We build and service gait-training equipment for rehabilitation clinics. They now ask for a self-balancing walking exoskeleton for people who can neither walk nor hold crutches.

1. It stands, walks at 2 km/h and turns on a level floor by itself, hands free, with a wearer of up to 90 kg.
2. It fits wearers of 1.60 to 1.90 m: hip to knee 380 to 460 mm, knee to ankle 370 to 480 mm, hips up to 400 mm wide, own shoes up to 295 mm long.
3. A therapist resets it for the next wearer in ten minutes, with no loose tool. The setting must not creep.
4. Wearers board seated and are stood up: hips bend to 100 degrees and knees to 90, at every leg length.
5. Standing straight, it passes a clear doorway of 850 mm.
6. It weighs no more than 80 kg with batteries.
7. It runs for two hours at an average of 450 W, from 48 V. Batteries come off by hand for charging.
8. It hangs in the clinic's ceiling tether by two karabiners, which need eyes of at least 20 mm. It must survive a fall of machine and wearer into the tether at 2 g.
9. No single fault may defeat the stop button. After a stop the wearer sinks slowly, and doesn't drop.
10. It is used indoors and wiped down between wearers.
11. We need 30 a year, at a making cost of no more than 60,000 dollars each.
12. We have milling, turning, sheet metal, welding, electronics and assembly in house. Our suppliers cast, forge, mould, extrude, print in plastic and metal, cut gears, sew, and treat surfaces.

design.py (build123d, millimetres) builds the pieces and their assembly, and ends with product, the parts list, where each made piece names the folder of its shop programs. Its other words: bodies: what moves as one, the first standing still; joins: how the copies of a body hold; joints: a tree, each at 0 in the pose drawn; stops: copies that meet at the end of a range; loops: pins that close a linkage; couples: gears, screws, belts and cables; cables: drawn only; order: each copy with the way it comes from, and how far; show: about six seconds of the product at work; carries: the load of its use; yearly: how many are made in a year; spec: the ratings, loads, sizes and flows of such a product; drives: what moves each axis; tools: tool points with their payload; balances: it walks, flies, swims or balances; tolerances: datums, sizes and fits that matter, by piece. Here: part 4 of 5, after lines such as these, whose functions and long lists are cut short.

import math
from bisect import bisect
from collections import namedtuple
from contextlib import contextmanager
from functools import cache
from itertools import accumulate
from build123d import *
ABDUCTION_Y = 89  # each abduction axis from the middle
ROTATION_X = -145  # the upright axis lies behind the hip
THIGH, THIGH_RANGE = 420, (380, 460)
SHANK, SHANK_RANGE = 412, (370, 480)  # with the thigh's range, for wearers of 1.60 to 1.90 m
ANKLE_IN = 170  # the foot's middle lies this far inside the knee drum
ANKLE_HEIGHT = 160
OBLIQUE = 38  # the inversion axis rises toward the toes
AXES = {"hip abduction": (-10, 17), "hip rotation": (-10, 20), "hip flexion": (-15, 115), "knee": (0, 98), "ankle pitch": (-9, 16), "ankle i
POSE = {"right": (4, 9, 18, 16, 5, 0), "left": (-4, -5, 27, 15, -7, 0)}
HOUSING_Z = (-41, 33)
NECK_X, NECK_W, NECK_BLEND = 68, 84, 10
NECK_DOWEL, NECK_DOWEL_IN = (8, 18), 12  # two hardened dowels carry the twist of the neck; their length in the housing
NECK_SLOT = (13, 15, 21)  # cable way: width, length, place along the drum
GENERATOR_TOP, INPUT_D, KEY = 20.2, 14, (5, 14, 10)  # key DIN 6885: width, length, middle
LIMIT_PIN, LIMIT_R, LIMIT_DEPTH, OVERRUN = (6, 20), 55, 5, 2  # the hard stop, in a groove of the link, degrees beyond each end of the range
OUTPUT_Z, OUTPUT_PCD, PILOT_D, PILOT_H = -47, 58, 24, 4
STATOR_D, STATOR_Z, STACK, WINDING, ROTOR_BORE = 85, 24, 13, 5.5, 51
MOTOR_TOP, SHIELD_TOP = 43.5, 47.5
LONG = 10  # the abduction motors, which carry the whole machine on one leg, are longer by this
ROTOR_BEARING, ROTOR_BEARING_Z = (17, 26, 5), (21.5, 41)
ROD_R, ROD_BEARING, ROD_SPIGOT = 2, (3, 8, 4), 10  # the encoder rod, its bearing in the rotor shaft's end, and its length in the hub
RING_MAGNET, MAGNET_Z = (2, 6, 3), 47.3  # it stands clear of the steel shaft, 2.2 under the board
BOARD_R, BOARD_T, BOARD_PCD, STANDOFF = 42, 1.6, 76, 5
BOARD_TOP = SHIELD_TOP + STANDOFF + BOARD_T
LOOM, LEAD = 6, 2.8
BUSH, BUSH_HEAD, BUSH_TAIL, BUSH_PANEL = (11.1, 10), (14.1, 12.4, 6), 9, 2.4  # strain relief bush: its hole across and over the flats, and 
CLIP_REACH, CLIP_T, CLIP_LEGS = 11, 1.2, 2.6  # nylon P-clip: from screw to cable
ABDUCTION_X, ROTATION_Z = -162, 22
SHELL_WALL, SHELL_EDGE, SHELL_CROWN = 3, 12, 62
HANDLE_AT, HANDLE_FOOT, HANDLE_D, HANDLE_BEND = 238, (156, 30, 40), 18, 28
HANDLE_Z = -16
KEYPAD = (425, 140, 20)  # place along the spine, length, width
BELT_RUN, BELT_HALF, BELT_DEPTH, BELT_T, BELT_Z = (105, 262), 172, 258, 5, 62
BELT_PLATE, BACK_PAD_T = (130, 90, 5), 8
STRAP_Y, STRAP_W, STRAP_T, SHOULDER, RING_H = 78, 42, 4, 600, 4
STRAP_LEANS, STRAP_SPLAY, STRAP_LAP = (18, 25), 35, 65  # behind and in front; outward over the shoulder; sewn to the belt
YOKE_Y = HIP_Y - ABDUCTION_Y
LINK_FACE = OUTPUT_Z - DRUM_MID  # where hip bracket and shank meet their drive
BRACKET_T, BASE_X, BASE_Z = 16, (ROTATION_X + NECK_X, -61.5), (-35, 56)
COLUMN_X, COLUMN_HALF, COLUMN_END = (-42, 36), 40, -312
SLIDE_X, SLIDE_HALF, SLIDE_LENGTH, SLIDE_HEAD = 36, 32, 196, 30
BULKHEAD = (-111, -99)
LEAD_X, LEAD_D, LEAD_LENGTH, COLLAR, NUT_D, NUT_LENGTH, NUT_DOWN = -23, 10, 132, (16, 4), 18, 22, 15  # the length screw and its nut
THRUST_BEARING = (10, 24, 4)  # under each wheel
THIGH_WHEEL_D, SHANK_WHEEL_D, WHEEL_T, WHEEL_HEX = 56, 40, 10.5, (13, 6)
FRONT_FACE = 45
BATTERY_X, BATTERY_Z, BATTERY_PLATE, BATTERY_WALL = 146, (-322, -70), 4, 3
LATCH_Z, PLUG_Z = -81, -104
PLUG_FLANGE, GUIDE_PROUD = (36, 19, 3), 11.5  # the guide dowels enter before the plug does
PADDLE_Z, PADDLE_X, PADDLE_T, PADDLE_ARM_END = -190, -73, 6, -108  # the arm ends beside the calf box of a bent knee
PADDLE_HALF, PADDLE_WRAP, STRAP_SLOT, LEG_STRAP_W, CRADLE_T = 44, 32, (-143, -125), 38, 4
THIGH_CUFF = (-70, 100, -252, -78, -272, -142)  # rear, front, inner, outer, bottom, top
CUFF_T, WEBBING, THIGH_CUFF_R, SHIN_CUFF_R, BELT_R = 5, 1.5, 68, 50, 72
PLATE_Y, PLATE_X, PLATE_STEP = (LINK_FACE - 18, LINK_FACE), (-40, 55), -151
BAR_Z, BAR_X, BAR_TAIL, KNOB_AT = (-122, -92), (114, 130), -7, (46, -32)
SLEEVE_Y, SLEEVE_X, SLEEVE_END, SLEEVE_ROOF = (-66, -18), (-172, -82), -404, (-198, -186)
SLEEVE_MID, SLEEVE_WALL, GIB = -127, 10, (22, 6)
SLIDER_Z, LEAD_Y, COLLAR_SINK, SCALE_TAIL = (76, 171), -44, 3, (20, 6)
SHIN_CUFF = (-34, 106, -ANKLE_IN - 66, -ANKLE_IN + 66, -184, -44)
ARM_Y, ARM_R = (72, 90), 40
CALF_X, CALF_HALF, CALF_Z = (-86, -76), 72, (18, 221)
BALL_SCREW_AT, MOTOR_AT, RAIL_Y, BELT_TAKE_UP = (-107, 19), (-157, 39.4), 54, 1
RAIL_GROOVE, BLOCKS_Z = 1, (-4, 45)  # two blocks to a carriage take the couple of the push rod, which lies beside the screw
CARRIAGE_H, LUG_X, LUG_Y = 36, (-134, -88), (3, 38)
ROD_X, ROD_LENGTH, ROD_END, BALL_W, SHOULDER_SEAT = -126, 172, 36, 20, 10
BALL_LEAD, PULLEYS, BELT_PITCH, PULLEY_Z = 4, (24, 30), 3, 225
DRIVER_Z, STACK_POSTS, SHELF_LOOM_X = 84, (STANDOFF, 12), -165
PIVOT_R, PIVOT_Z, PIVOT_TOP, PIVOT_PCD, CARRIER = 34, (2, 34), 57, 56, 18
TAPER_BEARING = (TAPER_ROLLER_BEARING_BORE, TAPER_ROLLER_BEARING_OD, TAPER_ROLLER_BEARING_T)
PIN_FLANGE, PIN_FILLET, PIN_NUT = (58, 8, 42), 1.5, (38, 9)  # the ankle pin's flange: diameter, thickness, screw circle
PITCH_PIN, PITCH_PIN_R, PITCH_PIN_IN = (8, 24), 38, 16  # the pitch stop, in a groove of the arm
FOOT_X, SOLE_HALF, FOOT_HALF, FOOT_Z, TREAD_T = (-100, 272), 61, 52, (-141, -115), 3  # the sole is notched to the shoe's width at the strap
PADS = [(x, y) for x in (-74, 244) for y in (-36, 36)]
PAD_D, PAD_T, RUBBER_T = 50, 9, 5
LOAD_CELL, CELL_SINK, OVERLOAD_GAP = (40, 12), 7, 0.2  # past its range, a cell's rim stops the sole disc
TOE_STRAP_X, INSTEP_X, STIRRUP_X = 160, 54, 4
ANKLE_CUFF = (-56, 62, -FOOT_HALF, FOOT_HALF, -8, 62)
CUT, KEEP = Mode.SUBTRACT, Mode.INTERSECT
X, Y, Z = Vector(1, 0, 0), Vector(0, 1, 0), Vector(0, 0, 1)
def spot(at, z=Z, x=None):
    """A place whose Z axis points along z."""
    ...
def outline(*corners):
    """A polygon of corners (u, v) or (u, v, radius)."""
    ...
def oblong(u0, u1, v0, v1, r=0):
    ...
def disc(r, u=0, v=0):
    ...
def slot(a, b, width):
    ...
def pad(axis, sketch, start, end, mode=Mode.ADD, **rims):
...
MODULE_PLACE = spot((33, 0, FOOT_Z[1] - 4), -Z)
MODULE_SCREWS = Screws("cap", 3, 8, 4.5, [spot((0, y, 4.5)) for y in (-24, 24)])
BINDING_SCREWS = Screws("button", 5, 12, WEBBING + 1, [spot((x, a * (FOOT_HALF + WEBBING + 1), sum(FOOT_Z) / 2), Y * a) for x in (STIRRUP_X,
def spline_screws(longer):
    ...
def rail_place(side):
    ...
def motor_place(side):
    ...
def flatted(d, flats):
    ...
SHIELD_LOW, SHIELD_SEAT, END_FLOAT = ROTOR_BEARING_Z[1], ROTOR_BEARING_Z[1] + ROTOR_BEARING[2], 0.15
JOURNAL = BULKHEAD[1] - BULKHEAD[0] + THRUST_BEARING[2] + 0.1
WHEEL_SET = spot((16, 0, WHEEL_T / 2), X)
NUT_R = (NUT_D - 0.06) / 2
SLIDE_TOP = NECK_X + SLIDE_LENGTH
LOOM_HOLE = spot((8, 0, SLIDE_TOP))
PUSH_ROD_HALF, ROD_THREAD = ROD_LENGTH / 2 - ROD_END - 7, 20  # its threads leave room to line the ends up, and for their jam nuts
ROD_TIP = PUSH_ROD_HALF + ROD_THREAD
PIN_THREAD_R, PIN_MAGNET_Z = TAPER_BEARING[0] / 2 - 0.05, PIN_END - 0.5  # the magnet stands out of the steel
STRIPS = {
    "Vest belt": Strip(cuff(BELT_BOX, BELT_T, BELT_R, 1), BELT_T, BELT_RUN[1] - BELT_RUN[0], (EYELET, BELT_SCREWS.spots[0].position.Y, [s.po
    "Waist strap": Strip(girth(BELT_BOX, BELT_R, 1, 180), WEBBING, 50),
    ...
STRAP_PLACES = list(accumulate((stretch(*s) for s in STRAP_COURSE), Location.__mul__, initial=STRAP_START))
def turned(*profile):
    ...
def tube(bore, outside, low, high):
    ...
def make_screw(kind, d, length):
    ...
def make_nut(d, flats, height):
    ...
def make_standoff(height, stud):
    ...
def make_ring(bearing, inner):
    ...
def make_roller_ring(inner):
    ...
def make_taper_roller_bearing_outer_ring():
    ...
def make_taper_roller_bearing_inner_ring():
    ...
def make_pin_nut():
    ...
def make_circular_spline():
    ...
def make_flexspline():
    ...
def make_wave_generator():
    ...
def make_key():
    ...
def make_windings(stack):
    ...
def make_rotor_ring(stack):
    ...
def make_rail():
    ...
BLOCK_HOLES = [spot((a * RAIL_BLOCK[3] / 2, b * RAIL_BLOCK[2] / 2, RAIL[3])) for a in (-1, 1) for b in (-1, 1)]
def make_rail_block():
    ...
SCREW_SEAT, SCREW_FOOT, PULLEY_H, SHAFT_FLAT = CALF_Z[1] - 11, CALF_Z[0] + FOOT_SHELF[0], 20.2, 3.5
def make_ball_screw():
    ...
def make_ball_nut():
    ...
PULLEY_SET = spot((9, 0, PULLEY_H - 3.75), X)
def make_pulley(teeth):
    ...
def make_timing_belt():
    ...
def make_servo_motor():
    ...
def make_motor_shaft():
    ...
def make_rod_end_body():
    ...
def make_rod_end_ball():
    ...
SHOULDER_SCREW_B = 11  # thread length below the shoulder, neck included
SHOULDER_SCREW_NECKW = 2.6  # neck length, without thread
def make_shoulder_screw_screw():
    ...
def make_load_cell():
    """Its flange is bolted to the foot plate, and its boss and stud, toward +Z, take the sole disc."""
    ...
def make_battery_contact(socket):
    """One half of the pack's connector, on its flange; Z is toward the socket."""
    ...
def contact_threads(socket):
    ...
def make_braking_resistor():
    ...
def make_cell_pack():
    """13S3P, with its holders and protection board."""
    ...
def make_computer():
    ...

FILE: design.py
def make_inertial_sensor():
    with BuildPart() as part:
        pad("Z", oblong(-12, 12, -55, 55, 3), 0, SENSOR_SCREWS.grip)
        pad("Z", oblong(-12, 12, -22, 22, 3), 0, 20)
        clear(SENSOR_SCREWS)
    return part.part


def make_foot_module():
    with BuildPart() as part:
        pad("Z", oblong(-30, 30, -20, 20, 3), 0, 12)
        pad("Z", oblong(-5, 5, -28, 28, 3), 0, MODULE_SCREWS.grip)
        clear(MODULE_SCREWS)
    return part.part


def make_relief_bush():
    r, neck = BUSH[0] / 2, -BUSH_PANEL - 0.1
    with BuildPart() as part:
        add(lathed([(0, -BUSH_TAIL), (r - 0.9, -BUSH_TAIL), (r + 0.5, neck), (r - 0.1, neck), (r - 0.1, 0), (0, 0)]))
        pad("Z", oblong(-10, 10, 0.1 - BUSH[1] / 2, BUSH[1] / 2 - 0.1), -BUSH_TAIL, 0, KEEP)
        pocket("Z", oblong(-10, 10, -0.15, 0.15), -BUSH_TAIL, 0)
        pad("Z", flatted(*BUSH_HEAD[:2]), 0, BUSH_HEAD[2], edge=0.8, ends=[1])
        pocket("Z", disc(LOOM / 2), -BUSH_TAIL, BUSH_HEAD[2])
    return part.part


def make_cable_clip():
    """Drawn about its screw."""
    r = LOOM / 2 + CLIP_T
    with BuildPart() as part:
        pad("Y", disc(r, -CLIP_REACH, r), -5, 5)
        pad("Z", outline((-CLIP_REACH, -5), (5, -5, 4), (5, 5, 4), (-CLIP_REACH, 5)) - disc(2.2), 0, CLIP_LEGS)
        pocket("Y", disc(LOOM / 2, -CLIP_REACH, r), -5, 5)
    return part.part


def make_keypad():
    with BuildPart() as part:
        pad("Z", oblong(-KEYPAD[1] / 2, KEYPAD[1] / 2, -KEYPAD[2] / 2, KEYPAD[2] / 2, 5), 0, 1)
        bosses([spot((x, 0, 1)) for x in (-52, -28, -4, 20, 54)], 15, 0, 0.8)
    return part.part


def make_eye_bolt():
    with BuildPart() as part:
        add(lathed([(0, -15), (5, -15), (5, 0), (12.5, 0), (12.5, 4), (8, 9), (0, 9)]))
        with Locations(spot((0, 0, 24), Y)):
            Torus(17.5, 5)
    return part.part


def make_buckle():
    with BuildPart() as part:
        pad("Z", oblong(-19, 19, -21, 21, 6), 0, 9, edge=2.5, ends=[1])
        for x in (-14, 14):
            pocket("Z", slot((x, -15), (x, 15), 3), 0, 9)
    return part.part


def make_strap_ring():
    with BuildPart() as part:
        pad("Z", disc(21.5), 0, RING_H, edge=1.2)
        pocket("Z", disc(16), 0, RING_H)
    return part.part


def threads(d, pitch, *runs, male=False):
    """Threads along the Z axis of places, from one height to another."""
    return [{"male": male, "d": d, "pitch": pitch, "from": list((place * Pos(0, 0, a)).position), "to": list((place * Pos(0, 0, b)).position)} for place, a, b in runs]


# ================================================================ the pieces
HERE = Location()
ANODISED, COVER, CLOTH = "#2a2c30 anodised aluminium", "#26282c plastic", "#17181b fabric"
PIECES, MAKERS = {}, {}


def made(name, material, finish, **more):
    folder = name.lower().replace(" ", "_")
    PIECES[name], MAKERS[name] = {"folder": folder, "material": material, "finish": finish, **more}, globals()["make_" + folder]


def bought(name, sold_as, maker, material=None, finish=None, grams=None, **more):
    PIECES[name], MAKERS[name] = {"bought": sold_as, **{k: v for k, v in dict(material=material, finish=finish, grams=grams).items() if v}, **more}, maker


def handed(*names):
    return [f"{side} {name}" for name in names for side in ("Left", "Right")]


for name in ("Gear housing", "Clamp ring", "Pelvis beam", "Screw block", "Lower thigh", "Paddle arm", "Shin bar", "Shank slider", "Calf plate", "Motor shelf", "Foot shelf", "Carriage", "Mirrored carriage", "Heel bracket", "Foot plate", "Gib", "Tether bar",
             *handed("yoke", "hip bracket", "ankle arm", "ankle link")):
    made(name, "aluminium 7075-T6", ANODISED)
for name in ("Output hub", "Cup disc"):
    made(name, "aluminium 7075-T6", "aluminium")
for name in ("Motor housing", "Long motor housing", "End shield", "Driver plate", "Belt post"):
    made(name, "aluminium 6061-T6", "aluminium")
for name in ("Spine", "Handle foot", "Handle", "Battery plate", "Slide stop", "Tread", "Sole disc", "Thigh paddle", "Belt plate"):
    made(name, "aluminium 6061-T6", ANODISED)
for name in ("Drive cap", "Board guard", "Hub lid", "Lumbar shell", "Shoulder shell", "Service cover", "Top cover", "Pelvis cover", "Battery case", "Shin cradle", "Pivot cap", *handed("yoke cover", "hip cover", "hip liner", "calf cover")):
    made(name, "PA12", COVER)
for name in ("Servo board", "Encoder board", "Power board"):
    made(name, "FR4", "green")
for piece, d, spots, depth in (("shank plate", 10, [KNOB_PLACE], BAR_Z[0] - PLATE_STEP), ("thigh column", 8, THIGH_GLIDES, COLUMN_HALF - SLIDE_HALF), ("slide housing", 8, SHANK_GLIDES, 6)):
    for name, places in zip(handed(piece), (spots, map(reflected, spots))):
        made(name, "aluminium 7075-T6", ANODISED, threads=threads(d, PITCH[d], *((s, 0, -depth) for s in places)))
for name in (*STRIPS, "Stirrup", *handed("shoulder strap")):
    made(name, "fabric", CLOTH)
for name in ("Hip pad", "Back pad"):
    made(name, "foam", "#17181b foam")
made("Sole rubber", "rubber NR", "black rubber")
made("Front plate", "aluminium 7075-T6", ANODISED, threads=threads(6, 1, (spot((0, 0, LATCH_Z), X), COLUMN_X[1], FRONT_FACE)))
made("Cup washer", "stainless steel 304", "stainless steel")
made("Bearing retainer", "alloy steel 42CrMo4", "blackened steel")
for name in ("Encoder rod", "Long encoder rod"):
    made(name, "stainless steel 304", "stainless steel")
made("Push rod", "stainless steel 303", "stainless steel", threads=threads(8, 1.25, *((HERE, a * (PUSH_ROD_HALF + RELIEF[0]), a * ROD_TIP) for a in (-1, 1)), male=True))
for name in ("Rotor shaft", "Long rotor shaft", "Ankle pin"):
    made(name, "alloy steel 42CrMo4", "steel")
made("Length screw", "stainless steel 303", "stainless steel", threads=threads(LEAD_D, 1.5, (HERE, -COLLAR[1] - LEAD_LENGTH, -COLLAR[1] - 2), male=True) + threads(8, 1.25, (HERE, JOURNAL + RELIEF[0], JOURNAL + 11), male=True))
for name, height in (("Thumb wheel", WHEEL_T), ("Shank wheel", WHEEL_T + WHEEL_HEX[1])):
    made(name, "aluminium 6061-T6", ANODISED, threads=threads(8, 1.25, (HERE, 0, height)))
made("Barrel nut", "phosphor bronze", "bronze", threads=threads(LEAD_D, 1.5, (spot((0, 0, 0), X), -NUT_R, NUT_R)))
made("Battery latch", "aluminium 7075-T6", "aluminium", threads=threads(6, 1, (HERE, -13, -2), male=True))
made("Bar knob", "alloy steel 42CrMo4", "blackened steel", threads=threads(10, 1.5, (HERE, RELIEF[0], 27), male=True))

for ratio, grade, torque in ((100, "", 137), (160, ", high torque grade", 178)):
    sold_as = f"strain wave reducer, cup component set 32{grade}, with four dowel holes, {ratio} to 1, {torque} N m"
    bought(f"Circular spline {ratio}", sold_as, make_circular_spline, "cast iron", "grey steel", 445)
    bought(f"Flexspline {ratio}", sold_as, make_flexspline, "alloy steel", "bright steel", 178)
    bought(f"Wave generator {ratio}", sold_as, make_wave_generator, "bearing steel", "bright steel", 267)
for size, stack, torque, grams in (("", STACK, 1.4, (164, 168, 120)), ("Long ", STACK + LONG, 2.4, (291, 170, 191))):
    sold_as = f"frameless torque motor 85 x {stack}, bore 51, {torque} N m, 48 V, with three Hall sensors in its slots and a thermistor"
    bought(f"{size}stator".capitalize(), sold_as, lambda k=stack: tube(63, STATOR_D, STATOR_Z, STATOR_Z + k), "laminated silicon steel", "steel", grams[0])
    bought(f"{size}windings".capitalize(), sold_as, lambda k=stack: make_windings(k), "copper, potted", "copper", grams[1])
    bought(f"{size}rotor".capitalize(), sold_as, lambda k=stack: make_rotor_ring(k), "steel ring with neodymium magnets", "nickel", grams[2])
for ring, inner in (("inner", True), ("outer", False)):
    bought(f"Output bearing {ring}", "crossed roller bearing 70 x 100 x 13, split outer ring, sealed, 27.7 kN", lambda k=inner: make_roller_ring(k), "bearing steel", "ground steel", 150 if inner else 200)
    bought(f"Rotor bearing {ring}", "BEARING 6803", lambda k=inner: make_ring(ROTOR_BEARING, k))
    bought(f"Rod bearing {ring}", "miniature ball bearing 693, 3 x 8 x 4, shielded", lambda k=inner: make_ring(ROD_BEARING, k), "bearing steel", "ground steel", 0.3 if inner else 0.6)
    bought(f"Floating bearing {ring}", "BEARING 626", lambda k=inner: make_ring((6, 19, 6), k))
    bought(f"Fixed bearing {ring}", "double row angular contact ball bearing 30/8, 8 x 22 x 11, sealed", lambda k=inner: make_ring((8, 22, 11), k), "bearing steel", "ground steel", 7 if inner else 13)
sold_as = "taper roller bearing 32005, 25 x 47 x 15"
bought("Ankle bearing outer", sold_as, make_taper_roller_bearing_outer_ring, "bearing steel 100Cr6", "ground steel", 36)
bought("Ankle bearing inner", sold_as, make_taper_roller_bearing_inner_ring, "bearing steel 100Cr6 ring and rollers, pressed steel cage", "ground steel", 74)
bought("Key", "parallel key DIN 6885 A 5 x 5 x 14", make_key, "steel C45", "steel", 2.5)
bought("Shaft nut", f"self-locking thin nut M{INPUT_D}x1", lambda: make_nut(INPUT_D, 19, 3), "steel", "zinc steel", 4, threads=threads(INPUT_D, 1, (HERE, 0, 3)))

bought("Pin nut", "bearing lock nut KMK 5, M25x1.5, 38 x 9, with its locking insert", make_pin_nut, "steel", "blackened steel", 41, threads=threads(TAPER_BEARING[0], 1.5, (HERE, 0, PIN_NUT[1])))
bought("Thrust bearing", "needle roller thrust bearing AXK 1024 with its two washers, 10 x 24 x 4", lambda: tube(*THRUST_BEARING[:2], 0, THRUST_BEARING[2]), "bearing steel", "ground steel", 9)
bought("Pulley nut", "self-locking thin nut M8, all metal", lambda: make_nut(8, 13, 4), "steel", "zinc steel", 3, threads=threads(8, 1.25, (HERE, 0, 4)))
bought("Thin nut M8", "ISO4035 M8", lambda: make_nut(8, 13, 4))
bought("Rod magnet", "ring magnet 6 x 2 x 3, magnetised across, neodymium", lambda: tube(*RING_MAGNET[:2], 0, RING_MAGNET[2]), "neodymium", "nickel", 0.6)
bought("Pin magnet", "disc magnet 6 x 3, magnetised across, neodymium", lambda: tube(0, 6, 0, 3), "neodymium", "nickel", 0.6)
bought("Dowel", f"ISO2338 {DOWEL[0]}x{DOWEL[1]}", lambda: turned((0, 0), (2, 0), (2.5, 0.5), (2.5, DOWEL[1] - 0.5), (2, DOWEL[1]), (0, DOWEL[1])))
for height, stud in zip(STACK_POSTS, (4, 5)):
    bought(f"Standoff M3x{height}", f"male-female hexagon standoff M3 x {height} + {stud}, brass", lambda size=(height, stud): make_standoff(*size), "brass", "brass", height / 4,
           threads=threads(3, 0.5, (HERE, -stud, 0), male=True) + threads(3, 0.5, (HERE, height, max(1, height - 6))))
for d, length in ((4, 6), (5, 7)):
    bought(f"Insert M{d}", f"INSERT M{d}x{length}", lambda size=(d, d + 1, -length, 0): tube(*size))
for d, bore, outside, thick in ((3, 3.2, 7, 0.5), (4, 4.3, 9, 0.8), (5, 5.3, 10, 1), (8, 8.4, 16, 1.6)):
    bought(f"Washer M{d}", f"ISO7089 M{d}", lambda size=(bore, outside, 0, thick): tube(*size))
bought("Limit pin", "hardened dowel pin 6 m6 x 20, steel, ISO 8734", lambda: turned((0, 0), (2.5, 0), (3, 0.5), (3, LIMIT_PIN[1] - 1), (2.7, LIMIT_PIN[1]), (0, LIMIT_PIN[1])), "hardened steel", "ground steel", 4.4)
bought("Long dowel", "hardened dowel pin 5 m6 x 20, steel, ISO 8734", lambda: turned((0, 0), (2, 0), (2.5, 0.5), (2.5, LONG_DOWEL[1] - 0.8), (2.2, LONG_DOWEL[1]), (0, LONG_DOWEL[1])), "hardened steel", "ground steel", 3)
bought("Neck dowel", "hardened dowel pin 8 m6 x 18, steel, ISO 8734", lambda: turned((0, 0), (3.4, 0), (4, 0.6), (4, NECK_DOWEL[1] - 0.6), (3.7, NECK_DOWEL[1]), (0, NECK_DOWEL[1])), "hardened steel", "ground steel", 7)
bought("Pitch stop pin", "hardened dowel pin 8 m6 x 24, steel, ISO 8734", lambda: turned((0, 0), (3.4, 0), (4, 0.6), (4, PITCH_PIN[1] - 1), (3.7, PITCH_PIN[1]), (0, PITCH_PIN[1])), "hardened steel", "ground steel", 9.4)
bought("Shim ring", "shim ring DIN 988 28 x 40 x 1.5", lambda: tube(28.05, 40, 0, PIVOT_Z[0] - 0.5), "spring steel", "steel", 7.5)
bought("Grease shield", "steel shield ring for bearing 32005, 25 x 47.6 x 0.5", lambda: tube(25.05, 47.6, PIVOT_Z[0] - 0.5, PIVOT_Z[0]), "zinc steel", "zinc steel", 5)
bought("Spacer sleeve", "spacer sleeve 8 x 12 x 4", lambda: tube(8.05, 12, CALF_Z[1], PULLEY_Z), "steel", "zinc steel", 2)
bought("Glide screw", "set screw M8 x 12 with a brass tip", lambda: make_screw("set", 8, 12), "steel", "zinc steel", 3.5, threads=threads(8, 1.25, (HERE, -12, 0), male=True))
sold_as = "profile rail miniature 15, 185 long, with two carriages of 4.61 kN each"
bought("Rail", sold_as, make_rail, "bearing steel", "ground steel", 196)
bought("Rail block", sold_as, make_rail_block, "bearing steel", "ground steel", 59, threads=threads(3, 0.5, *((s, 0, -4) for s in BLOCK_HOLES)))
sold_as = "ball screw and nut 12 x 4, thread 180 long, ends machined, 8.8 kN"
bought("Ball screw", sold_as, make_ball_screw, "bearing steel", "bright steel", 170, threads=threads(8, 1.25, (HERE, PULLEY_Z + PULLEY_H - 1, PULLEY_Z + PULLEY_H + 6), male=True))
bought("Ball nut", sold_as, make_ball_nut, "bearing steel", "grey steel", 137)
for name, teeth in zip(("Motor pulley", "Screw pulley"), PULLEYS):
    bought(name, f"timing pulley HTD 3M, {teeth} teeth, 9 mm belt, bore 8", lambda n=teeth: make_pulley(n), "aluminium 6061", "aluminium", 0.8 * teeth, threads=threads(4, 0.7, (PULLEY_SET, 0, -5)))
bought("Timing belt", "timing belt HTD 3M, 9 wide, endless, 189 long, 63 teeth", make_timing_belt, "rubber", "black rubber", 4, flexible=True)
sold_as = "brushless servo motor, frame 42, 48 V 200 W, 0.4 N m, 5000 rpm, with encoder"
bought("Ankle motor", sold_as, make_servo_motor, "aluminium, steel and copper", "black paint", 550, threads=threads(4, 0.7, *((s, -9, -18) for s in MOTOR_SCREWS.spots)))
bought("Ankle motor shaft", sold_as, make_motor_shaft, "steel", "bright steel", 29)
sold_as = "female rod end M8, bore 8, high misalignment, 25 degrees, 10 kN"
bought("Rod end", sold_as, make_rod_end_body, "zinc steel", "zinc steel", 38, threads=threads(8, 1.25, (HERE, -ROD_END, 15 - ROD_END)))
bought("Rod end ball", sold_as, make_rod_end_ball, "bearing steel", "chrome", 20)
bought("Shoulder screw", "shoulder screw 8 x 30, M6, ISO 7379, 12.9", make_shoulder_screw_screw, "alloy steel 12.9", "blackened steel", 19, threads=threads(6, 1, (HERE, -SHOULDER_SCREW_NECKW, -SHOULDER_SCREW_B), male=True))
bought("Load cell", "flange-mounted pancake load cell 5 kN, 40 x 12, stud M10, compensated for off-axis load, 2.5 kN across, 60 N m, with overload stop", make_load_cell, "stainless steel", "stainless steel", 85,
       threads=threads(10, 1.5, (HERE, LOAD_CELL[1], LOAD_CELL[1] + PAD_T - 0.5), male=True))
bought("Foot module", "potted four-channel load cell amplifier with inertial sensor, CAN with its 120 ohm end resistor, 5 V 0.5 W", make_foot_module, "epoxy", "black plastic", 40)
bought("Cell pack", "lithium-ion pack 13S3P of 18650 cells, 48 V 10 Ah, 15 A, 30 A peak, with protection board, CAN port, precharge, solid-state contactor, 15 A fuse and thermistor", make_cell_pack, "lithium-ion cells", "#3a6ea8 plastic", 2050)
for half, socket in (("plug", False), ("socket", True)):
    bought(f"Battery {half}", f"blind-mate flange {half}, two-hole, floating insert, keyed, 2 + 4 poles, 80 V 30 A", lambda k=socket: make_battery_contact(k), "brass and PA6", "black plastic", 16,
           threads=threads(3, 0.5, *((s, 0, -PLUG_FLANGE[2]) for s in contact_threads(socket))))
bought("Braking resistor", "aluminium-clad wirewound resistor 6.8 ohm, 50 W, 1 kJ in a pulse", make_braking_resistor, "aluminium", "#b08d3c aluminium", 32)
bought("Computer", "fanless single-board computer, 3.5 inch, 12 V 25 W, with two CAN FD ports", make_computer, "glass-epoxy and aluminium", "dark grey", 380)
bought("Inertial sensor", "inertial measurement unit, 5 V 1 W", make_inertial_sensor, "aluminium", "#d2691e paint", 70)
bought("Keypad", "self-adhesive membrane keypad, five lit keys, 5 V", make_keypad, "polyester", "#b9bcc2 plastic", 6)
bought("Stop button", "red mushroom stop switch, bush M16, head 30, twist release, 2 NC, 60 V 2 A", lambda: turned((0, -28), (7.5, -28), (7.5, -10), (8, -10), (8, 0), (11, 0), (11, 8), (15, 12), (15, 19), (11, 22), (0, 23)), "pa6", "red plastic", 22, threads=threads(16, 1.5, (HERE, -10, 0), male=True))
bought("Strain relief bush", "strain relief bushing, hole 11.1 x 10, round cord 6", make_relief_bush, "pa6", "black plastic", 1.2)
bought("Cable clip", "nylon P-clip 6 mm, 10 wide, M4, black", make_cable_clip, "pa6", "black plastic", 0.65, flexible=True)
bought("Cable bush", "flanged push-in cable bush 16 x 12 x 30, nylon", lambda: turned((6, -SLIDE_HEAD), (7.6, -SLIDE_HEAD), (8, 1 - SLIDE_HEAD), (8, 0), (9.5, 0), (9.5, 1), (6, 1)), "PA6", "black plastic", 3)
bought("Panel nut", "hex lock nut M16x1.5, 19 across flats, 2.8 high", lambda: make_nut(16, 19, 2.8), "brass", "nickel", 3, threads=threads(16, 1.5, (HERE, 0, 2.8)))
bought("Tether eye", "swivel eye bolt M10, turns into the pull, 400 kg in every direction, stainless", make_eye_bolt, "stainless steel", "stainless steel", 93, threads=threads(10, 1.5, (HERE, -15, 0), male=True))
bought("Buckle", "quick-release strap buckle 38 mm", make_buckle, "pom", "#c0281e plastic", 12)
bought("Strap ring", "flat webbing ring 32 x 43 x 4, stainless", make_strap_ring, "stainless steel", "stainless steel", 18)


def screw_name(kind, d, length):
    title, standard = {"cap": ("Screw", "ISO4762 M"), "button": ("Button screw", "ISO7380 M"), "sunk": ("Countersunk screw", "ISO10642 M"), "set": ("Set screw", "ISO4026 M"), "tapping": ("Tapping screw", "TAPPING ")}[kind]
    name = f"{title} {'M' * (kind != 'tapping')}{d}x{length}"
    bought(name, f"{standard}{d}x{length}", lambda: make_screw(kind, d, length), finish="black steel")
    return name


JOINT_AXES = (X, Z, -Y, Y, -Y, X.rotate(Axis.Y, -OBLIQUE))


def leg_frames(angles):
    """The links' frames of a left leg at these angles."""
    turn = [Location((0, 0, 0), axis, angle) for axis, angle in zip(JOINT_AXES, angles)]
    f = {"pelvis": HERE, "yoke": Pos(0, ABDUCTION_Y, 0) * turn[0]}
    f["hip"] = f["yoke"] * Pos(ROTATION_X, YOKE_Y, 0) * turn[1] * Pos(-ROTATION_X, 0, 0)
    f["thigh"] = f["hip"] * turn[2]
    f["lower thigh"] = f["thigh"] * Pos(0, 0, -THIGH)
    f["shank"] = f["lower thigh"] * turn[3]
    f["lower shank"] = f["shank"] * Pos(0, -ANKLE_IN, -SHANK)
    f["ankle link"] = f["lower shank"] * turn[4]
    f["foot"] = f["ankle link"] * turn[5]
    return f


FRAMES = {side: leg_frames(angles) for side, angles in POSE.items()}
SOLE = reflected(FRAMES["right"]["foot"]).inverse()
FACING = Plane(SOLE).x_dir
PELVIS = Rot(0, 0, -90 - math.degrees(math.atan2(FACING.Y, FACING.X))) * Pos(0, 0, ANKLE_HEIGHT) * SOLE
PELVIS = Pos(-PELVIS.position.X, -PELVIS.position.Y, 0) * PELVIS

# ================================================================ putting it together
PLACES, BODIES, JOINS, JOINTS, COUPLES, LOOPS, DRIVES, STOPS, CABLES, STEPS = {}, {"pelvis": []}, [], [], [], [], [], [], [], [[]]
TURNED_ROUND = {  # symmetric pieces that serve the right leg turned over, turned about or shifted
    **dict.fromkeys(("Thigh paddle", "Paddle arm", "Shin bar"), Rot(180, 0, 0)),
    **dict.fromkeys(("Shank slider", "Slide stop"), Pos(2 * SLEEVE_MID, 0, 0) * Rot(0, 0, 180)),
    "Thigh cuff": Pos(0, -sum(THIGH_CUFF[2:4]), 0), "Thigh strap": Pos(0, 0, LEG_STRAP_W) * Rot(180, 0, 0),
    **dict.fromkeys(("Shin cuff", "Shin strap"), Pos(0, -sum(SHIN_CUFF[2:4]), 0)),
}


class Site(namedtuple("Site", "body frame side")):
    """A frame on a body. Places in it are given for the left leg; side -1 mirrors them."""

    def world(self, place=HERE):
        return PELVIS * (self.frame * place if self.side > 0 else reflected(self.frame * place))

    def point(self, *p):
        return list(self.world(Pos(*p)).position)

    def way(self, v):
        return list(Vector(self.point(*v)) - Vector(self.point(0, 0, 0)))

    def at(self, place=HERE, body=None):
        return Site(body or self.body, self.frame * place, self.side)

    def unit(self, place):
        """The frame of an assembly that is the same on both sides."""
        return Site(self.body, PELVIS.inverse() * self.world(place), 1)

    def across(self):
        """The same frame, with its places mirrored once more."""
        return Site(self.body, reflected(self.frame), -self.side)

    def hand(self, name):
        return f"{'Left' if self.side > 0 else 'Right'} {name}"

    def copy(self, name, place=HERE):
        PLACES.setdefault(name, []).append(self.world(place) * (TURNED_ROUND.get(name, HERE) if self.side < 0 else HERE))
        BODIES.setdefault(self.body, []).append(f"{name}-{len(PLACES[name])}")
        return BODIES[self.body][-1]

    def step(self, copies, way=None, travel=0, **more):
        STEPS[-1].append({"put": copies, **({"from": self.way(way), "travel": travel} if way else {}), **more})
        return copies

    def put(self, name, place=HERE, way=None, travel=0, join=None, **more):
        copy = self.copy(name, place)
        if join:
            JOINS.append([copy, *join])
        return self.step([copy], way, travel, **more)[0]

    def each(self, name, spots, travel, join=None):
        """Like pieces that go in along their own axes."""
        batches = {}
        for s in spots:
            batches.setdefault(tuple(round(v, 4) for v in Plane(s).z_dir), []).append(self.copy(name, s))
        for way, copies in batches.items():
            self.step(copies, way, travel)
            JOINS.extend([c, *join] for c in copies if join)
        return [c for copies in batches.values() for c in copies]

    def screw(self, screws, further=12):
        return self.each(screw_name(*screws[:3]), screws.spots, screws.length + further)

    def dowels(self, spots, into):
        self.each("Dowel", [s * Pos(0, 0, -DOWEL[1] / 2) for s in spots], 10, (into, "press"))

    def long_dowels(self, spots, into, depth=LONG_DOWEL[1] / 2):
        return self.each("Long dowel", [s * Pos(0, 0, -depth) for s in spots], LONG_DOWEL[1] + 12, (into, "press"))

    @contextmanager
    def group(self, name, way=None, travel=0):
        STEPS.append([])
        yield
        steps = STEPS.pop()
        STEPS[-1].append({"group": name, "steps": steps})
        self.step(["@" + name], way, travel)

    def bearing(self, name, place, inner_site, way, travel):
        return self.step([self.copy(name + " outer", place), inner_site.copy(name + " inner", place)], way, travel)

    def joint(self, name, kind, moves, at, axis, **more):
        """Angles keep their sense on both sides."""
        sense = self.side if kind == "hinge" else 1
        JOINTS.append({"name": name, "type": kind, "on": self.body, "moves": moves, "at": self.point(*at), "axis": [sense * v for v in self.way(axis)], **more})


def cable(d, *through, finish="black rubber"):
    CABLES.append({"d": d, "finish": finish, "through": [[site.body, site.point(*p), site.way(Vector(v).normalized())] for site, p, v in through]})


def round_the_board(drive, start, end, r=48.5):
    """A cable's way between two angles, above the heads of the reducer's screws."""
    steps = math.ceil(abs(end - start) / 45)
    return [(drive, Vector(r, 0, BOARD_TOP + 2).rotate(Axis.Z, a), Y.rotate(Axis.Z, a) * (end - start)) for a in (start + (end - start) * k / steps for k in range(steps + 1))]


def rotary_drive(joint, fixed, output, ratio, sense, cap=None, guard=False, longer=0):
    """One of the eight drives. fixed and output: the drive's frame on the housing's link and on the other; sense: which way the joint turns the output; cap: where its cap lies, if it has one; guard: the loom runs over its board; longer: its motor's stack."""
    rotor, sized = fixed.at(body=joint + " rotor"), lambda name: "Long " + name.lower() if longer else name
    end, rotor_end, output_end = (site.at(Pos(0, 0, longer)) for site in (fixed, rotor, output))
    housing = fixed.put("Gear housing")
    fixed.each("Neck dowel", [s * Pos(0, 0, -NECK_DOWEL_IN) for s in NECK_DOWELS], NECK_DOWEL[1], (housing, "press"))
    fixed.put("Limit pin", Pos(LIMIT_R, 0, OUTPUT_Z - LIMIT_DEPTH), -Z, 12, (housing, "press"))
    fixed.bearing("Output bearing", Pos(0, 0, HOUSING_Z[0]), output, -Z, 20)
    fixed.put("Clamp ring", HERE, -Z, 14)
    fixed.screw(RING_SCREWS)
    with output.group(joint + " hub", -Z, 30):
        hub = output.put("Output hub")
        output.dowels(OUTPUT_DOWEL, hub)
        output.long_dowels(CUP_DOWELS, hub, CUP_DOWEL_DEPTH)
    output.put("Cup disc", HERE, Z, 70)
    cup = output.put(f"Flexspline {ratio}", HERE, Z, 60)
    output.put("Cup washer", HERE, Z, 55)
    output.screw(CUP_SCREWS)
    rod = output.put(sized("Encoder rod"), HERE, Z, 85, (hub, "glue"))
    fixed.put(f"Circular spline {ratio}", HERE, Z, 55)
    with fixed.group(joint + " motor", Z, 60 + longer):
        case = fixed.put(sized("Motor housing"))
        lower = fixed.bearing("Rotor bearing", Pos(0, 0, ROTOR_BEARING_Z[0]), rotor, Z, 25 + longer)
        stator, _ = fixed.step([fixed.copy(sized("Stator")), fixed.copy(sized("Windings"))], Z, 30 + longer)
        with fixed.group(joint + " rotor", Z, 52 + longer):
            shaft = rotor.put(sized("Rotor shaft"))
            magnets = rotor.put(sized("Rotor"), HERE, -Z, 48 + longer, (shaft, "glue"))
        upper = end.bearing("Rotor bearing", Pos(0, 0, ROTOR_BEARING_Z[1]), rotor_end, Z, 12)
        end.put("End shield", HERE, Z, 12)
        key = rotor.copy("Key")
        fixed.step([key], path=[fixed.way(Y * 4), fixed.way(Z * -24)])
        generator = rotor.put(f"Wave generator {ratio}", HERE, -Z, 28)
        rotor.put("Shaft nut", Pos(0, 0, -3), -Z, 8)
    fixed.screw(spline_screws(longer))
    steady = rotor_end.bearing("Rod bearing", Pos(0, 0, SHIELD_SEAT - ROD_BEARING[2]), output_end, Z, 10)
    JOINS.extend([[stator, case, "glue"], [lower[1], shaft, "press"], [upper[1], shaft, "press"], [steady[0], shaft, "glue"]])
    output_end.put("Rod magnet", Pos(0, 0, MAGNET_Z), Z, 5, (rod, "glue"))
    end.each(f"Standoff M3x{STANDOFF}", [s * Pos(0, 0, SHIELD_TOP) for s in BOARD_POSTS], 10)
    end.put("Servo board", Pos(0, 0, BOARD_TOP - BOARD_T), Z, 10)
    if cap is not None:
        lid = end.put("Drive cap", cap, Z, 32)
        end.at(cap * CAP_BUSH).put("Strain relief bush", HERE, Z, 14, (lid, "snap"))
    if guard:
        end.put("Board guard", HERE, Z, 12)
        end.put("Cable clip", LOOM_CLIP, Z, 10)
        end.put("Washer M3", LOOM_CLIP * Pos(0, 0, CLIP_LEGS), Z, 8)
        end.screw(CLIP_SCREW)
    end.screw(CAP_SCREWS._replace(spots=CAP_SCREWS.spots[:4 - guard]) if guard or cap is not None else BOARD_SCREWS)
    at = lambda angle, r, z, way: (end, Vector(r, 0, z).rotate(Axis.Z, angle), Vector(way).rotate(Axis.Z, angle))
    for d, start, out, turn, plug, finish in ((4, -4, 3, -1, PHASE_PLUG, "red plastic"), (2.5, 7, 9, 1, SENSOR_PLUGS[2], "black rubber")):  # the phases; the Hall sensors and the thermistor
        cable(d, at(LEAD_ANGLE + start, 32, STATOR_Z + STACK + WINDING, (0.3, 0, 1)), at(LEAD_ANGLE + out, 42, SHIELD_TOP + 2.6, (1, 0.1, 0.1)), at(LEAD_ANGLE + out + 6 * turn, 52, BOARD_TOP + 1.8, (0, turn, 0.25)),
              at(plug, BOARD_R, BOARD_TOP + 2.5, (-1, 0.5 * turn, 0)), finish=finish)
    for y, angle, r in zip(BUS_PLUGS, LOOM_PLUGS, (46, 50)):  # the loom's signal cores, in and out, leave it at the bus plugs
        cable(2.5, (end, (BOARD_R - 5, y, BOARD_TOP + 2), X), *round_the_board(end, 32, angle - 10, r), at(angle, BOARD_R - 1, BOARD_TOP + 1.5, -X))
    fixed.joint(joint + " rotor", "hinge", rotor.body, (0, 0, STATOR_Z), Z)
    COUPLES.append({"follows": joint + " rotor", "drive": joint, "ratio": -ratio * sense, "between": [generator, cup], "unit": True})
    # 1.4 and 3.9 N m at 2400 rpm, or 2.4 and 6.9 N m at 1600 rpm from the long motor, through the reducer at 60 to 70 %, within its ratings
    rated, peak, speed = (178, 350, 60) if longer else {100: (98, 270, 144), 160: (137, 350, 90)}[ratio]
    DRIVES.append({"joint": joint, "by": [stator, magnets], "rated": rated, "peak": peak, "speed": speed, "brake": False})


def length_screw(name, site, place, wheel):
    """The screw and its wheel, through a bore of the link at site; the leg below hangs on the thrust bearing."""
    turning = site.at(place, name + " screw")
    screw = turning.put("Length screw", HERE, -Z, 34)
    site.at(place).put("Thrust bearing", Pos(0, 0, BULKHEAD[1] - BULKHEAD[0]), Z, 18)
    turning.put(wheel, Pos(0, 0, JOURNAL), Z, 16)
    turning.each(screw_name("set", 4, 12), [Pos(0, 0, JOURNAL) * WHEEL_SET], 26)
    site.at(place).joint(name + " screw", "hinge", turning.body, (0, 0, 0), Z)
    return screw


def length_slide(name, site, moves, length, limits, screw, nut, stops):
    site.joint(name + " length", "slide", moves, (0, 0, -length), -Z, range=[v - length for v in limits], holds_by=[screw, nut])
    COUPLES.append({"follows": name + " screw", "drive": name + " length", "ratio": site.side * 360 / 1.5, "between": [screw, nut]})
    STOPS.extend({"joint": name + " length", "at": v - length, "between": pair} for v, pair in zip(limits, stops))


def glides(site, spots, wall):
    """Brass-tipped screws that take up a slide's play, and their lock nuts."""
    site.each("Glide screw", [s * Pos(0, 0, 12 - wall) for s in spots], 14)
    site.each("Thin nut M8", spots, 10)


def ankle_bearings(housing, carrier):
    near, far = PIVOT_Z
    for place, way in ((Pos(0, 0, near + TAPER_BEARING[2]) * Rot(180, 0, 0), -Z), (Pos(0, 0, far + 1 - TAPER_BEARING[2]), Z)):
        housing.bearing("Ankle bearing", place, carrier, way, 18)


def ankle_pin(carrier):
    pin = carrier.put("Ankle pin", HERE, Z, 12)
    carrier.screw(PIN_SCREWS)
    carrier.put("Pin magnet", Pos(0, 0, PIN_MAGNET_Z), Z, 5, (pin, "glue"))
    carrier.put("Shim ring", HERE, Z, 50)
    carrier.put("Grease shield", HERE, Z, 50)


def ankle_cap(name, housing, carrier):
    carrier.put("Pin nut", Pos(0, 0, PIVOT_Z[1] + 1), Z, 14)
    with housing.group(name + " cap", Z, 16):
        housing.put("Pivot cap")
        housing.put("Encoder board", Pos(0, 0, ENCODER_Z), -Z, 12)
        housing.screw(ENCODER_SCREWS)
    housing.screw(PIVOT_CAP_SCREWS)

def calf_box(side, calf, foot):
    """Two ball screw actuators, with their push rods and servo boards. Gives the motors."""
    sides, motors = {"outer": 1, "inner": -1}, []
    plate = calf.put("Calf plate")
    carriages, turning, rods = {}, {}, {}
    for name, a in sides.items():
        name = f"{side} {name}"
        low = calf.frame.inverse() * foot.frame * SLANT * HEEL_PINS[a < 0]
        ball = (low * Pos(0, 0, BALL_W / 2)).position
        top = Vector(ROD_X, a * (LUG_Y[1] + BALL_W / 2), ball.Z)
        top += Z * math.sqrt(ROD_LENGTH ** 2 - (top - ball).length ** 2)
        carriage = calf.at(Pos(0, 0, top.Z), name + " carriage")
        carriage = carriages[a] = carriage if a > 0 else carriage.across()
        turning[a] = calf.at(Pos(BALL_SCREW_AT[0], a * BALL_SCREW_AT[1], 0), name + " ball screw")
        rods[a] = (top, ball, low)
        riding = calf.at(body=carriage.body)
        along = [top.Z + z - rail_place(a).position.Z for z in BLOCKS_Z]
        _, *blocks = calf.step([calf.copy("Rail", rail_place(a)), *(riding.copy("Rail block", rail_place(a) * Pos(x, 0, 0)) for x in along)], -X, 20)
        for s in RAIL_SCREWS.spots:  # the blocks are pushed off each screw, to the rail's far end
            parks = [x * (1 if s.position.X < 0 else -1) for x in (27, 70)]
            calf.put(screw_name(*RAIL_SCREWS[:3]), rail_place(a) * s, -X, 24, aside={block: calf.way(Z * (park - x)) for block, x, park in zip(blocks, along, sorted(parks))})
        carriage.put("Carriage" if carriage.side > 0 else "Mirrored carriage", HERE, -X, 20)
        carriage.screw(BLOCK_SCREWS)
        flange = turning[a].at(Pos(0, 0, top.Z + CARRIAGE_H / 2), carriage.body)
        screw, nut = calf.step([turning[a].copy("Ball screw"), flange.copy("Ball nut")], Z, 215)
        flange.screw(BALL_NUT_SCREWS)
        calf.joint(carriage.body, "slide", carriage.body, top, Z)
        turning[a].at(body=calf.body).joint(turning[a].body, "hinge", turning[a].body, (0, 0, SCREW_SEAT), Z * calf.side)
        COUPLES.append({"follows": turning[a].body, "drive": carriage.body, "ratio": -360 / BALL_LEAD, "between": [screw, nut], "unit": True})
        turning[a] = (turning[a], screw)
    with calf.group(side + " foot shelf", -Z, 12):
        calf.put("Foot shelf")
        for a in (1, -1):
            _, ring = turning[a][0].at(body=calf.body).bearing("Floating bearing", Pos(0, 0, SCREW_FOOT - 6), turning[a][0], Z, 10)
            JOINS.append([ring, turning[a][1], "press"])
    calf.long_dowels(FOOT_SHELF_DOWELS, plate)
    calf.screw(FOOT_SHELF_SCREWS)
    with calf.group(side + " motor shelf", Z, 95):
        calf.put("Motor shelf")
        for name, a in sides.items():
            turning[a][0].at(body=calf.body).bearing("Fixed bearing", Pos(0, 0, SCREW_SEAT), turning[a][0], Z, 14)
            motor = calf.at(motor_place(a))
            motors.append(motor.step([motor.copy("Ankle motor"), motor.at(body=f"{side} {name} motor").copy("Ankle motor shaft")], -Z, 42))
            motor.screw(MOTOR_SCREWS)
            motor.joint(f"{side} {name} motor", "hinge", f"{side} {name} motor", (0, 0, 0), Z * calf.side)
        calf.put("Bearing retainer", HERE, Z, 10)
        calf.screw(RETAINER_SCREWS)
    calf.long_dowels(MOTOR_SHELF_DOWELS, plate)
    calf.screw(MOTOR_SHELF_SCREWS)
    for name, a in sides.items():
        name, screw = f"{side} {name}", turning[a][0]
        screw.put("Spacer sleeve", HERE, Z, 34)
        wheels = []
        for site, piece in ((calf.at(Pos(MOTOR_AT[0], a * MOTOR_AT[1], PULLEY_Z) * Rot(0, 0, 180), name + " motor"), "Motor pulley"), (screw.at(Pos(0, 0, PULLEY_Z)), "Screw pulley")):
            wheels.append(site.put(piece, HERE, Z, 30))
            site.each(screw_name("set", 4, 5), [PULLEY_SET * Pos(0, 0, SHAFT_FLAT - 4)], 7)
        screw.put("Pulley nut", Pos(0, 0, PULLEY_Z + PULLEY_H), Z, 10)
        run = Vector(MOTOR_AT[0] - BALL_SCREW_AT[0], a * (MOTOR_AT[1] - BALL_SCREW_AT[1]))
        belt = screw.at(body=calf.body).put("Timing belt", spot((0, 0, PULLEY_Z), Z, run), in_place="wound")
        COUPLES.append({"follows": name + " motor", "drive": screw.body, "between": wheels, "belt": belt})
        top, ball, low = rods[a]
        along = (top - ball).normalized()
        rod = calf.at(spot(top, along, Y.cross(along)), name + " rod")
        with calf.group(name + " rod", Y * a, 30):
            rod.put("Push rod", Pos(0, 0, -ROD_LENGTH / 2))
            rod.each("Thin nut M8", [spot((0, 0, -ROD_END - 4)), spot((0, 0, ROD_END + 4 - ROD_LENGTH), -Z)], 20)
            rod.step([rod.copy("Rod end"), carriages[a].copy("Rod end ball", CARRIAGE_PIN * Pos(0, 0, BALL_W / 2) * Rot(90, 0, 0))], Z, 16)
            rod.step([rod.copy("Rod end", Pos(0, 0, -ROD_LENGTH) * Rot(0, 180, 0)), calf.at(body=foot.body).copy("Rod end ball", low * Pos(0, 0, BALL_W / 2) * Rot(90, 0, 0))], -Z, 16)
        carriages[a].each("Shoulder screw", [CARRIAGE_PIN * Pos(0, 0, -SHOULDER_SEAT)], 44)
        calf.at(body=carriages[a].body).joint(rod.body, "ball", rod.body, top, along)
        LOOPS.append({"type": "ball", "between": [rod.body, foot.body], "at": calf.point(*ball), "axis": calf.way(Y)})
    calf.put("Driver plate", HERE, -X, 45)
    calf.screw(DRIVER_PLATE_SCREWS)
    calf.put("Cable clip", LEAD_CLIP, -X, 10)
    calf.put("Washer M4", LEAD_CLIP * Pos(0, 0, CLIP_LEGS), -X, 8)
    calf.screw(LEAD_CLIP_SCREW)
    z = 0
    for height in STACK_POSTS:
        boards = calf.unit(DRIVER_PLACE * Pos(0, 0, z))
        boards.each(f"Standoff M3x{height}", BOARD_POSTS, 10)
        boards.put("Servo board", Pos(0, 0, height), Z, 40)
        z += height + BOARD_T
    calf.at(DRIVER_PLACE * Pos(0, 0, z - BOARD_TOP)).screw(BOARD_SCREWS)
    return motors


def build_foot(side, foot, link):
    low = FOOT_Z[0] + CELL_SINK - LOAD_CELL[1]
    plate = foot.put("Foot plate")
    foot.dowels(HEEL_DOWELS, plate)
    foot.put("Heel bracket", SLANT, Z, 20)
    foot.screw(HEEL_SCREWS)
    ankle_bearings(foot.at(SLANT * HEEL_PIVOT), link.at(SLANT * HEEL_PIVOT))
    foot.put("Foot module", MODULE_PLACE, -Z, 25)
    foot.at(MODULE_PLACE).screw(MODULE_SCREWS)
    for (x, y), place in zip(PADS, CELL_PLACES):
        foot.put("Load cell", place, -Z, 20)
        foot.at(place).screw(CELL_SCREWS)
        sole = foot.put("Sole disc", Pos(x, y, low - PAD_T), -Z, 10)
        foot.put("Sole rubber", Pos(x, y, low - PAD_T - RUBBER_T), -Z, 5, (sole, "glue"))
    foot.put("Tread", HERE, Z, 10)
    foot.screw(TREAD_SCREWS)


def bindings(foot):
    level = sum(FOOT_Z) / 2
    across = lambda x, width, lean: Pos(x, 0, level) * Rot(0, lean, 0) * spot((-width / 2, 0, 0), X, Y)
    straps = [foot.unit(HERE).put("Toe strap", across(TOE_STRAP_X, 50, 0), Z, 40), foot.unit(HERE).put("Instep strap", across(INSTEP_X, 38, 28), Z, 40)]
    stirrups = [foot.unit(HERE).put("Stirrup", spot((STIRRUP_X, y, level), -Y, X), Z, 30) for y in (-FOOT_HALF, FOOT_HALF + WEBBING)]
    foot.each("Washer M5", [s * Pos(0, 0, -1) for s in BINDING_SCREWS.spots], 8)
    foot.screw(BINDING_SCREWS)
    cuff = foot.put("Ankle cuff", Pos(0, 0, ANKLE_CUFF[4]), X, 130)
    JOINS.extend([s, cuff, "sew"] for s in stirrups)
    foot.put("Ankle strap", Pos(0, 0, ANKLE_CUFF[4] + 16), X, 45, (cuff, "sew"))
    for strap, x, lean in zip(straps, (TOE_STRAP_X, INSTEP_X), (0, 28)):
        foot.put("Buckle", Pos(x, 0, level) * Rot(0, lean, 0) * spot((0, FOOT_HALF + WEBBING, 38 + lean / 2), Y, Z), Y, 12, (strap, "sew"))


def build_leg(side):
    s = 1 if side == "left" else -1
    at = {link: Site(link if link == "pelvis" else f"{side} {link}", frame, s) for link, frame in FRAMES[side].items()}
    pelvis, yoke, hip, thigh, lower, shank, calf, link, foot = at.values()
    names = [f"{side} {axis}" for axis in AXES]
    for name, (limits, angle), parent, child, origin, axis in zip(names, zip(AXES.values(), POSE[side]), (pelvis, yoke, hip, lower, calf, link), (yoke, hip, thigh, shank, link, foot),
                                                                  ((ABDUCTION_X, ABDUCTION_Y, 0), (ROTATION_X, YOKE_Y, 0), (0, 0, 0), (0, 0, 0), (0, ARM_Y[1], 0), (0, 0, 0)), JOINT_AXES):
        parent.joint(name, "hinge", child.body, origin, axis, range=[v - angle for v in limits])

    # hip
    with pelvis.group(names[0], -Z, 20):
        rotary_drive(names[0], pelvis.unit(ABDUCTION_DRIVE), yoke.unit(ABDUCTION_OUTPUT), 160, s, longer=LONG)
    pelvis.at(ABDUCTION_DRIVE).screw(NECK_SCREWS)
    yoke.put(yoke.hand("yoke"), HERE, -X, 20)
    yoke.at(ABDUCTION_OUTPUT).screw(OUTPUT_SCREWS)
    with yoke.group(names[1], Z, 110):
        rotary_drive(names[1], hip.unit(ROTATION_DRIVE), yoke.unit(ROTATION_OUTPUT), 160, -s, Rot(0, 0, 90 * s))
    yoke.at(ROTATION_OUTPUT).screw(OUTPUT_SCREWS)
    yoke.put("Hub lid", ROTATION_LID, -Z, 10)
    yoke.at(ROTATION_LID).screw(LID_SCREWS)
    hip.put(hip.hand("hip bracket"), HERE, X, 20)
    hip.at(ROTATION_DRIVE).screw(NECK_SCREWS)

    # thigh
    with hip.group(side + " upper thigh", Y, 110):
        rotary_drive(names[2], thigh.unit(FLEXION_DRIVE), hip.unit(FLEXION_DRIVE), 100, s, guard=True)
        thigh.put(thigh.hand("thigh column"), HERE, -Z, 12)
        thigh.at(FLEXION_DRIVE).screw(NECK_SCREWS)
    hip.at(FLEXION_DRIVE).screw(OUTPUT_SCREWS)
    with thigh.group(side + " lower thigh", X, 110):
        rotary_drive(names[3], lower.unit(KNEE_DRIVE), shank.unit(KNEE_DRIVE), 100, s, Rot(0, 0, 90 * s))
        slide = lower.put("Lower thigh", HERE, Z, 12)
        lower.step([lower.at(KNEE_DRIVE).copy(screw_name(*NECK_SCREWS[:3]), p) for p in NECK_SCREWS.spots], path=[lower.way(Z * 18), lower.way(X * -80)])
        lower.put("Cable bush", LOOM_HOLE, Z, SLIDE_HEAD + 4, (slide, "press"))
        nut = lower.put("Barrel nut", spot((LEAD_X, 0, SLIDE_TOP - NUT_DOWN), X, Z), -X, 30)
        with thigh.group(side + " thigh screw", Z, 140):
            thigh.put("Screw block")
            screw = length_screw(side + " thigh", thigh, Pos(LEAD_X, 0, BULKHEAD[0]), "Thumb wheel")
    thigh.screw(BULKHEAD_SCREWS)
    stop = thigh.screw(STOP_SCREW)[0]
    length_slide(side + " thigh", thigh, lower.body, THIGH, THIGH_RANGE, screw, nut, [[slide, stop]] * 2)
    with thigh.group(side + " front plate", X, 20):
        plate = thigh.put("Front plate")
        thigh.put("Battery socket", BATTERY_PLUG, -X, 12)
        thigh.screw(SOCKET_SCREWS)
        thigh.long_dowels(BATTERY_DOWELS, plate, LONG_DOWEL[1] - GUIDE_PROUD)
    thigh.screw(FRONT_PLATE_SCREWS)
    glides(thigh, THIGH_GLIDES, COLUMN_HALF - SLIDE_HALF)

    # shank, ankle and foot
    shank_plate = shank.put(shank.hand("shank plate"), HERE, -Y, 30)
    shank.at(KNEE_DRIVE).screw(OUTPUT_SCREWS)
    shank.put("Hub lid", KNEE_LID, -Y, 10)
    shank.at(KNEE_LID).screw(LID_SCREWS)
    shank.dowels(LAP_DOWELS, shank_plate)
    with shank.group(side + " shank", Y, 300):
        shank.put(shank.hand("slide housing"))
        screw = length_screw(side + " shank", shank, Pos(SLEEVE_MID, LEAD_Y, SLEEVE_ROOF[0]) * Rot(0, 0, -90), "Shank wheel")
        for place in GIB_PLACES:
            shank.put("Gib", place, -Y, 10)
            shank.at(place).screw(GIB_SCREWS)
        with shank.group(side + " lower shank", -Z, 200):
            slider = calf.put("Shank slider")
            nut = calf.put("Barrel nut", spot((SLEEVE_MID, LEAD_Y + ANKLE_IN, SLIDER_Z[1] - NUT_DOWN), Y, Z), -Y, 55)
            arm = calf.put(calf.hand("ankle arm"), HERE, -Y, 10)
            calf.screw(SLIDER_SCREWS)
            ankle_pin(calf.at(PITCH_PIVOT))
            with calf.group(side + " foot", Y, 50):
                bent = link.put(link.hand("ankle link"), SLANT)
                ankle_bearings(link.at(SLANT * PITCH_PIVOT), calf.at(PITCH_PIVOT))
                link.at(SLANT * PITCH_PIN_PLACE).put("Pitch stop pin", Pos(0, 0, PITCH_PIN[1] - PITCH_PIN_IN) * Rot(180, 0, 0), Z, 18, (bent, "press"))
                ankle_pin(link.at(SLANT * HEEL_PIVOT))
                with link.at(SLANT * HEEL_PIVOT).group(side + " foot plate", Z, 50):
                    build_foot(side, foot, link)
                ankle_cap(side + " heel", foot.at(SLANT * HEEL_PIVOT * Rot(0, 0, 180)), link.at(SLANT * HEEL_PIVOT))
            ankle_cap(side + " ankle", link.at(SLANT * PITCH_CAP), calf.at(PITCH_PIVOT))
            with calf.group(side + " calf box", -X, 140):
                motors = calf_box(side, calf, foot)
            calf.long_dowels(CALF_DOWELS, arm)
            calf.screw(CALF_SCREWS)
            foot.at(SLANT).each("Shoulder screw", [p * Pos(0, 0, -SHOULDER_SEAT) for p in HEEL_PINS], 44)
            with calf.group(side + " calf cover", Z, 255):
                cover = calf.put(calf.hand("calf cover"))
                calf.put("Strain relief bush", CALF_BUSH, Y, 14, (cover, "snap"))
            calf.screw(CALF_COVER_SCREWS)
        end = shank.put("Slide stop", HERE, Y, 40)
        shank.screw(END_SCREWS)
        glides(shank, SHANK_GLIDES, 6)
    shank.screw(LAP_SCREWS, 90)
    length_slide(side + " shank", shank, calf.body, SHANK, SHANK_RANGE, screw, nut, [[slider, screw], [slider, end]])
    # both motors give 0.4 and 1.2 N m through 24 : 30 and a lead of 4 at 85 %: 670 and 2000 N a rod, on levers of 96 and 41
    DRIVES.append({"joint": names[4], "by": motors[0], "rated": 125, "peak": 300, "speed": 155, "with": names[5], "brake": False})
    DRIVES.append({"joint": names[5], "by": motors[1], "rated": 54, "peak": 130, "speed": 170, "with": names[4], "brake": False})

    # covers and battery
    yoke.put(yoke.hand("yoke cover"), HERE, -X, 40)
    yoke.screw(YOKE_COVER_SCREWS)
    hip.put(hip.hand("hip cover"), HERE, Y, 35)
    hip.screw(HIP_COVER_SCREWS)
    liner = hip.put(hip.hand("hip liner"), HERE, -Y, 10)
    hip.screw(HIP_LINER_SCREWS)
    hip.unit(HERE).put("Hip pad", spot((0, s * (LINK_FACE - BRACKET_T - 7) + 4, 0), -Y, X), -Y * s, 10, (liner, "glue"))
    with thigh.group(side + " battery", X, 20):
        case = thigh.put("Battery case")
        thigh.each("Insert M4", [p * Pos(0, 0, -BATTERY_PLATE) for p in BATTERY_SCREWS.spots], 8, (case, "press"))
        thigh.put("Cell pack", HERE, -X, 95, (case, "glue"))
        with thigh.group(side + " battery plate", -X, 20):
            thigh.put("Battery plate")
            thigh.put("Battery plug", BATTERY_PLUG, X, 16)
            thigh.screw(PLUG_SCREWS)
        thigh.screw(BATTERY_SCREWS)
    thigh.put("Battery latch", spot((FRONT_FACE + BATTERY_PLATE, 0, LATCH_Z), X), path=[thigh.way(X * 14), thigh.way(Z * 20), thigh.way(X * 90)])

    # what holds the wearer's leg
    paddle = thigh.at(PADDLE_PLACE)
    with paddle.group(side + " paddle", -X, 30):
        rest = paddle.put("Thigh paddle")
        paddle.put("Paddle arm", HERE, -X, 60)
        paddle.screw(PADDLE_SCREWS)
    paddle.screw(PADDLE_ARM_SCREWS)
    cuff = thigh.put("Thigh cuff", Pos(0, 0, THIGH_CUFF[4]), X, 180, (rest, "glue"))
    strap = thigh.put("Thigh strap", Pos(0, 0, PADDLE_Z - LEG_STRAP_W / 2), join=(cuff, "sew"), in_place="threaded")
    start, *_, end = (Vector(*p[:2], PADDLE_Z) for p in STRIPS["Thigh strap"].path)
    out = (start - end).normalized().cross(Z)
    thigh.put("Buckle", spot((start + end) / 2 + out * WEBBING / 2, out, start - end), out, 12, (strap, "sew"))
    bar = shank.at(Pos(0, 0, sum(BAR_Z) / 2))
    with shank.group(side + " shin rest", X, 180):
        cradle = bar.put("Shin cradle", Pos(BAR_X[0], -ANKLE_IN, 0))
        shank.each("Insert M5", [p * Pos(0, 0, -CRADLE_SCREWS.grip) for p in CRADLE_SCREWS.spots], 9, (cradle, "press"))
        bar.put("Shin bar", HERE, X, 130)
        shank.screw(CRADLE_SCREWS)
        shank.screw(BAR_TIP_SCREW)
    shank.put("Bar knob", Pos(*KNOB_AT, PLATE_STEP), -Z, 45)
    cuff = shank.put("Shin cuff", Pos(0, 0, SHIN_CUFF[4]), -Z, 125, (cradle, "glue"))
    for z in (BAR_Z[0] - 1 - LEG_STRAP_W, BAR_Z[1] + 1):
        shank.put("Shin strap", Pos(0, 0, z), join=(cuff, "sew"), in_place="wound")
    bindings(foot)
    leg_cables(at)


def build_back():
    pelvis = Site("pelvis", HERE, 1)
    back = pelvis.at(BACK)
    with back.group("spine", Z, 40):
        back.put("Spine")
        for place, piece, posts in ((POWER_PLACE, "Power board", POWER_POSTS), (COMPUTER_PLACE, "Computer", COMPUTER_POSTS)):
            back.at(place).each(f"Standoff M3x{STANDOFF}", posts, 10)
            back.put(piece, place * Pos(0, 0, STANDOFF), Z, 10)
            back.at(place).screw(BOARD_SCREWS._replace(spots=[p * Pos(0, 0, STANDOFF + BOARD_T) for p in posts]))
        back.put("Inertial sensor", SENSOR_PLACE, Z, 25)
        back.at(SENSOR_PLACE).screw(SENSOR_SCREWS)
        for place in RESISTOR_PLACES:
            back.put("Braking resistor", place, Z, 20)
            back.at(place).screw(RESISTOR_SCREWS)
        back.put("Tether bar", HERE, -Z, 10)
        back.screw(TETHER_SCREWS)
        for k, place in enumerate(HANDLE_FEET):
            handle = back.at(place)
            with handle.group(f"handle {k + 1}", Z, 10):
                handle.put("Handle foot")
                handle.put("Handle", Pos(HANDLE_Z, 0, HANDLE_FOOT[1]) * Rot(0, 0, 180 * k), Z, 10)
                handle.screw(HANDLE_SCREWS)
            handle.screw(FOOT_SCREWS)
    back.screw(SPINE_SCREWS)
    shell = back.put("Shoulder shell", HERE, Z, 60)
    back.screw(FRONT_SCREWS)
    for a in (-1, 1):
        back.put("Keypad", spot((KEYPAD[0], a * 131, 4 + KEYPAD[2] / 2), Y * a, X), Y * a, 5, (shell, "glue"))
    with back.group("lumbar shell", Z, 60):
        back.put("Lumbar shell")
        back.step([back.copy("Belt post", s) for s in BELT_POSTS], -Z, 70)
    belt = back.put("Vest belt", spot((BELT_RUN[0], 0, 0), X, Z), Z, 30)
    clamp = back.put("Belt plate", BELT_PLATE_PLACE, path=[back.way(Z * 20), back.way(X * 160)])
    back.each("Washer M8", [p * Pos(0, 0, -1.6) for p in BELT_SCREWS.spots], 5)
    back.screw(BELT_SCREWS)
    back.put("Back pad", BELT_PLATE_PLACE * Pos(0, 0, BELT_PLATE[2]), Z, 20, (clamp, "glue"))
    back.put("Waist strap", spot((BELT_RUN[0] + 12, 0, 0), X, Z), Z, 190, (belt, "sew"))
    chest = STRAP_PLACES[-1] * Pos(-STRAP_LAP - 55, 0, -STRAP_T / 2) * Rot(0, 180, 0)
    for name, place in (("Right shoulder strap", chest), ("Left shoulder strap", reflected(chest))):
        with back.group(name.lower(), X, 80):
            strap = back.put(name, join=(belt, "sew"))
            back.at(place).put("Strap ring", HERE, Z, 8)
            for x in (-18, 18):
                back.at(place).put("Ring keeper", spot((x, STRIPS["Ring keeper"].width / 2, 0), -Y, X), Z, 10, (strap, "sew"))
    with pelvis.group("pelvis cover", -X, 130):
        cover = pelvis.put("Pelvis cover")
        pelvis.each("Strain relief bush", HOOD_BUSHES, 14, (cover, "snap"))
        pelvis.at(STOP_PLACE).put("Stop button", HERE, Z, 55)
        pelvis.at(STOP_PLACE).put("Panel nut", Pos(0, 0, -SHELL_WALL - 2.8), -Z, 30)
    pelvis.screw(HOOD_SCREWS)
    for piece in ("Service cover", "Top cover"):
        back.put(piece, HERE, -Z, 50)
    back.screw(REAR_SCREWS)
    back.each("Tether eye", EYES, 20)
    back_cables(pelvis, back)


def down_the_neck(drive, y=0):
    """From a servo board's edge, down the notch beside the motor and out through the neck."""
    return [(drive, (45.5, y, BOARD_TOP), (0.45, 0, -1)), (drive, (50, y, 36), (0.05, 0, -1)), (drive, (NECK_X, y, NECK_SLOT[2] - 2), X)]


def backward(way):
    return [(site, p, -Vector(v)) for site, p, v in way[::-1]]

def through_bush(bush):
    """Inward through a strain relief bush."""
    return [(bush, (0, 0, BUSH_HEAD[2]), -Z), (bush, (0, 0, -BUSH_TAIL), -Z)]


def to_the_plugs(drive, start, end):
    """The loom's cores, from the cap's bush at one angle round to the bus plugs."""
    turn = math.copysign(24, end - start)
    cable(4, (drive.at(Rot(0, 0, start - 180) * CAP_BUSH), (0, 0, -BUSH_TAIL), -Z), *round_the_board(drive, start + turn, end, 46))
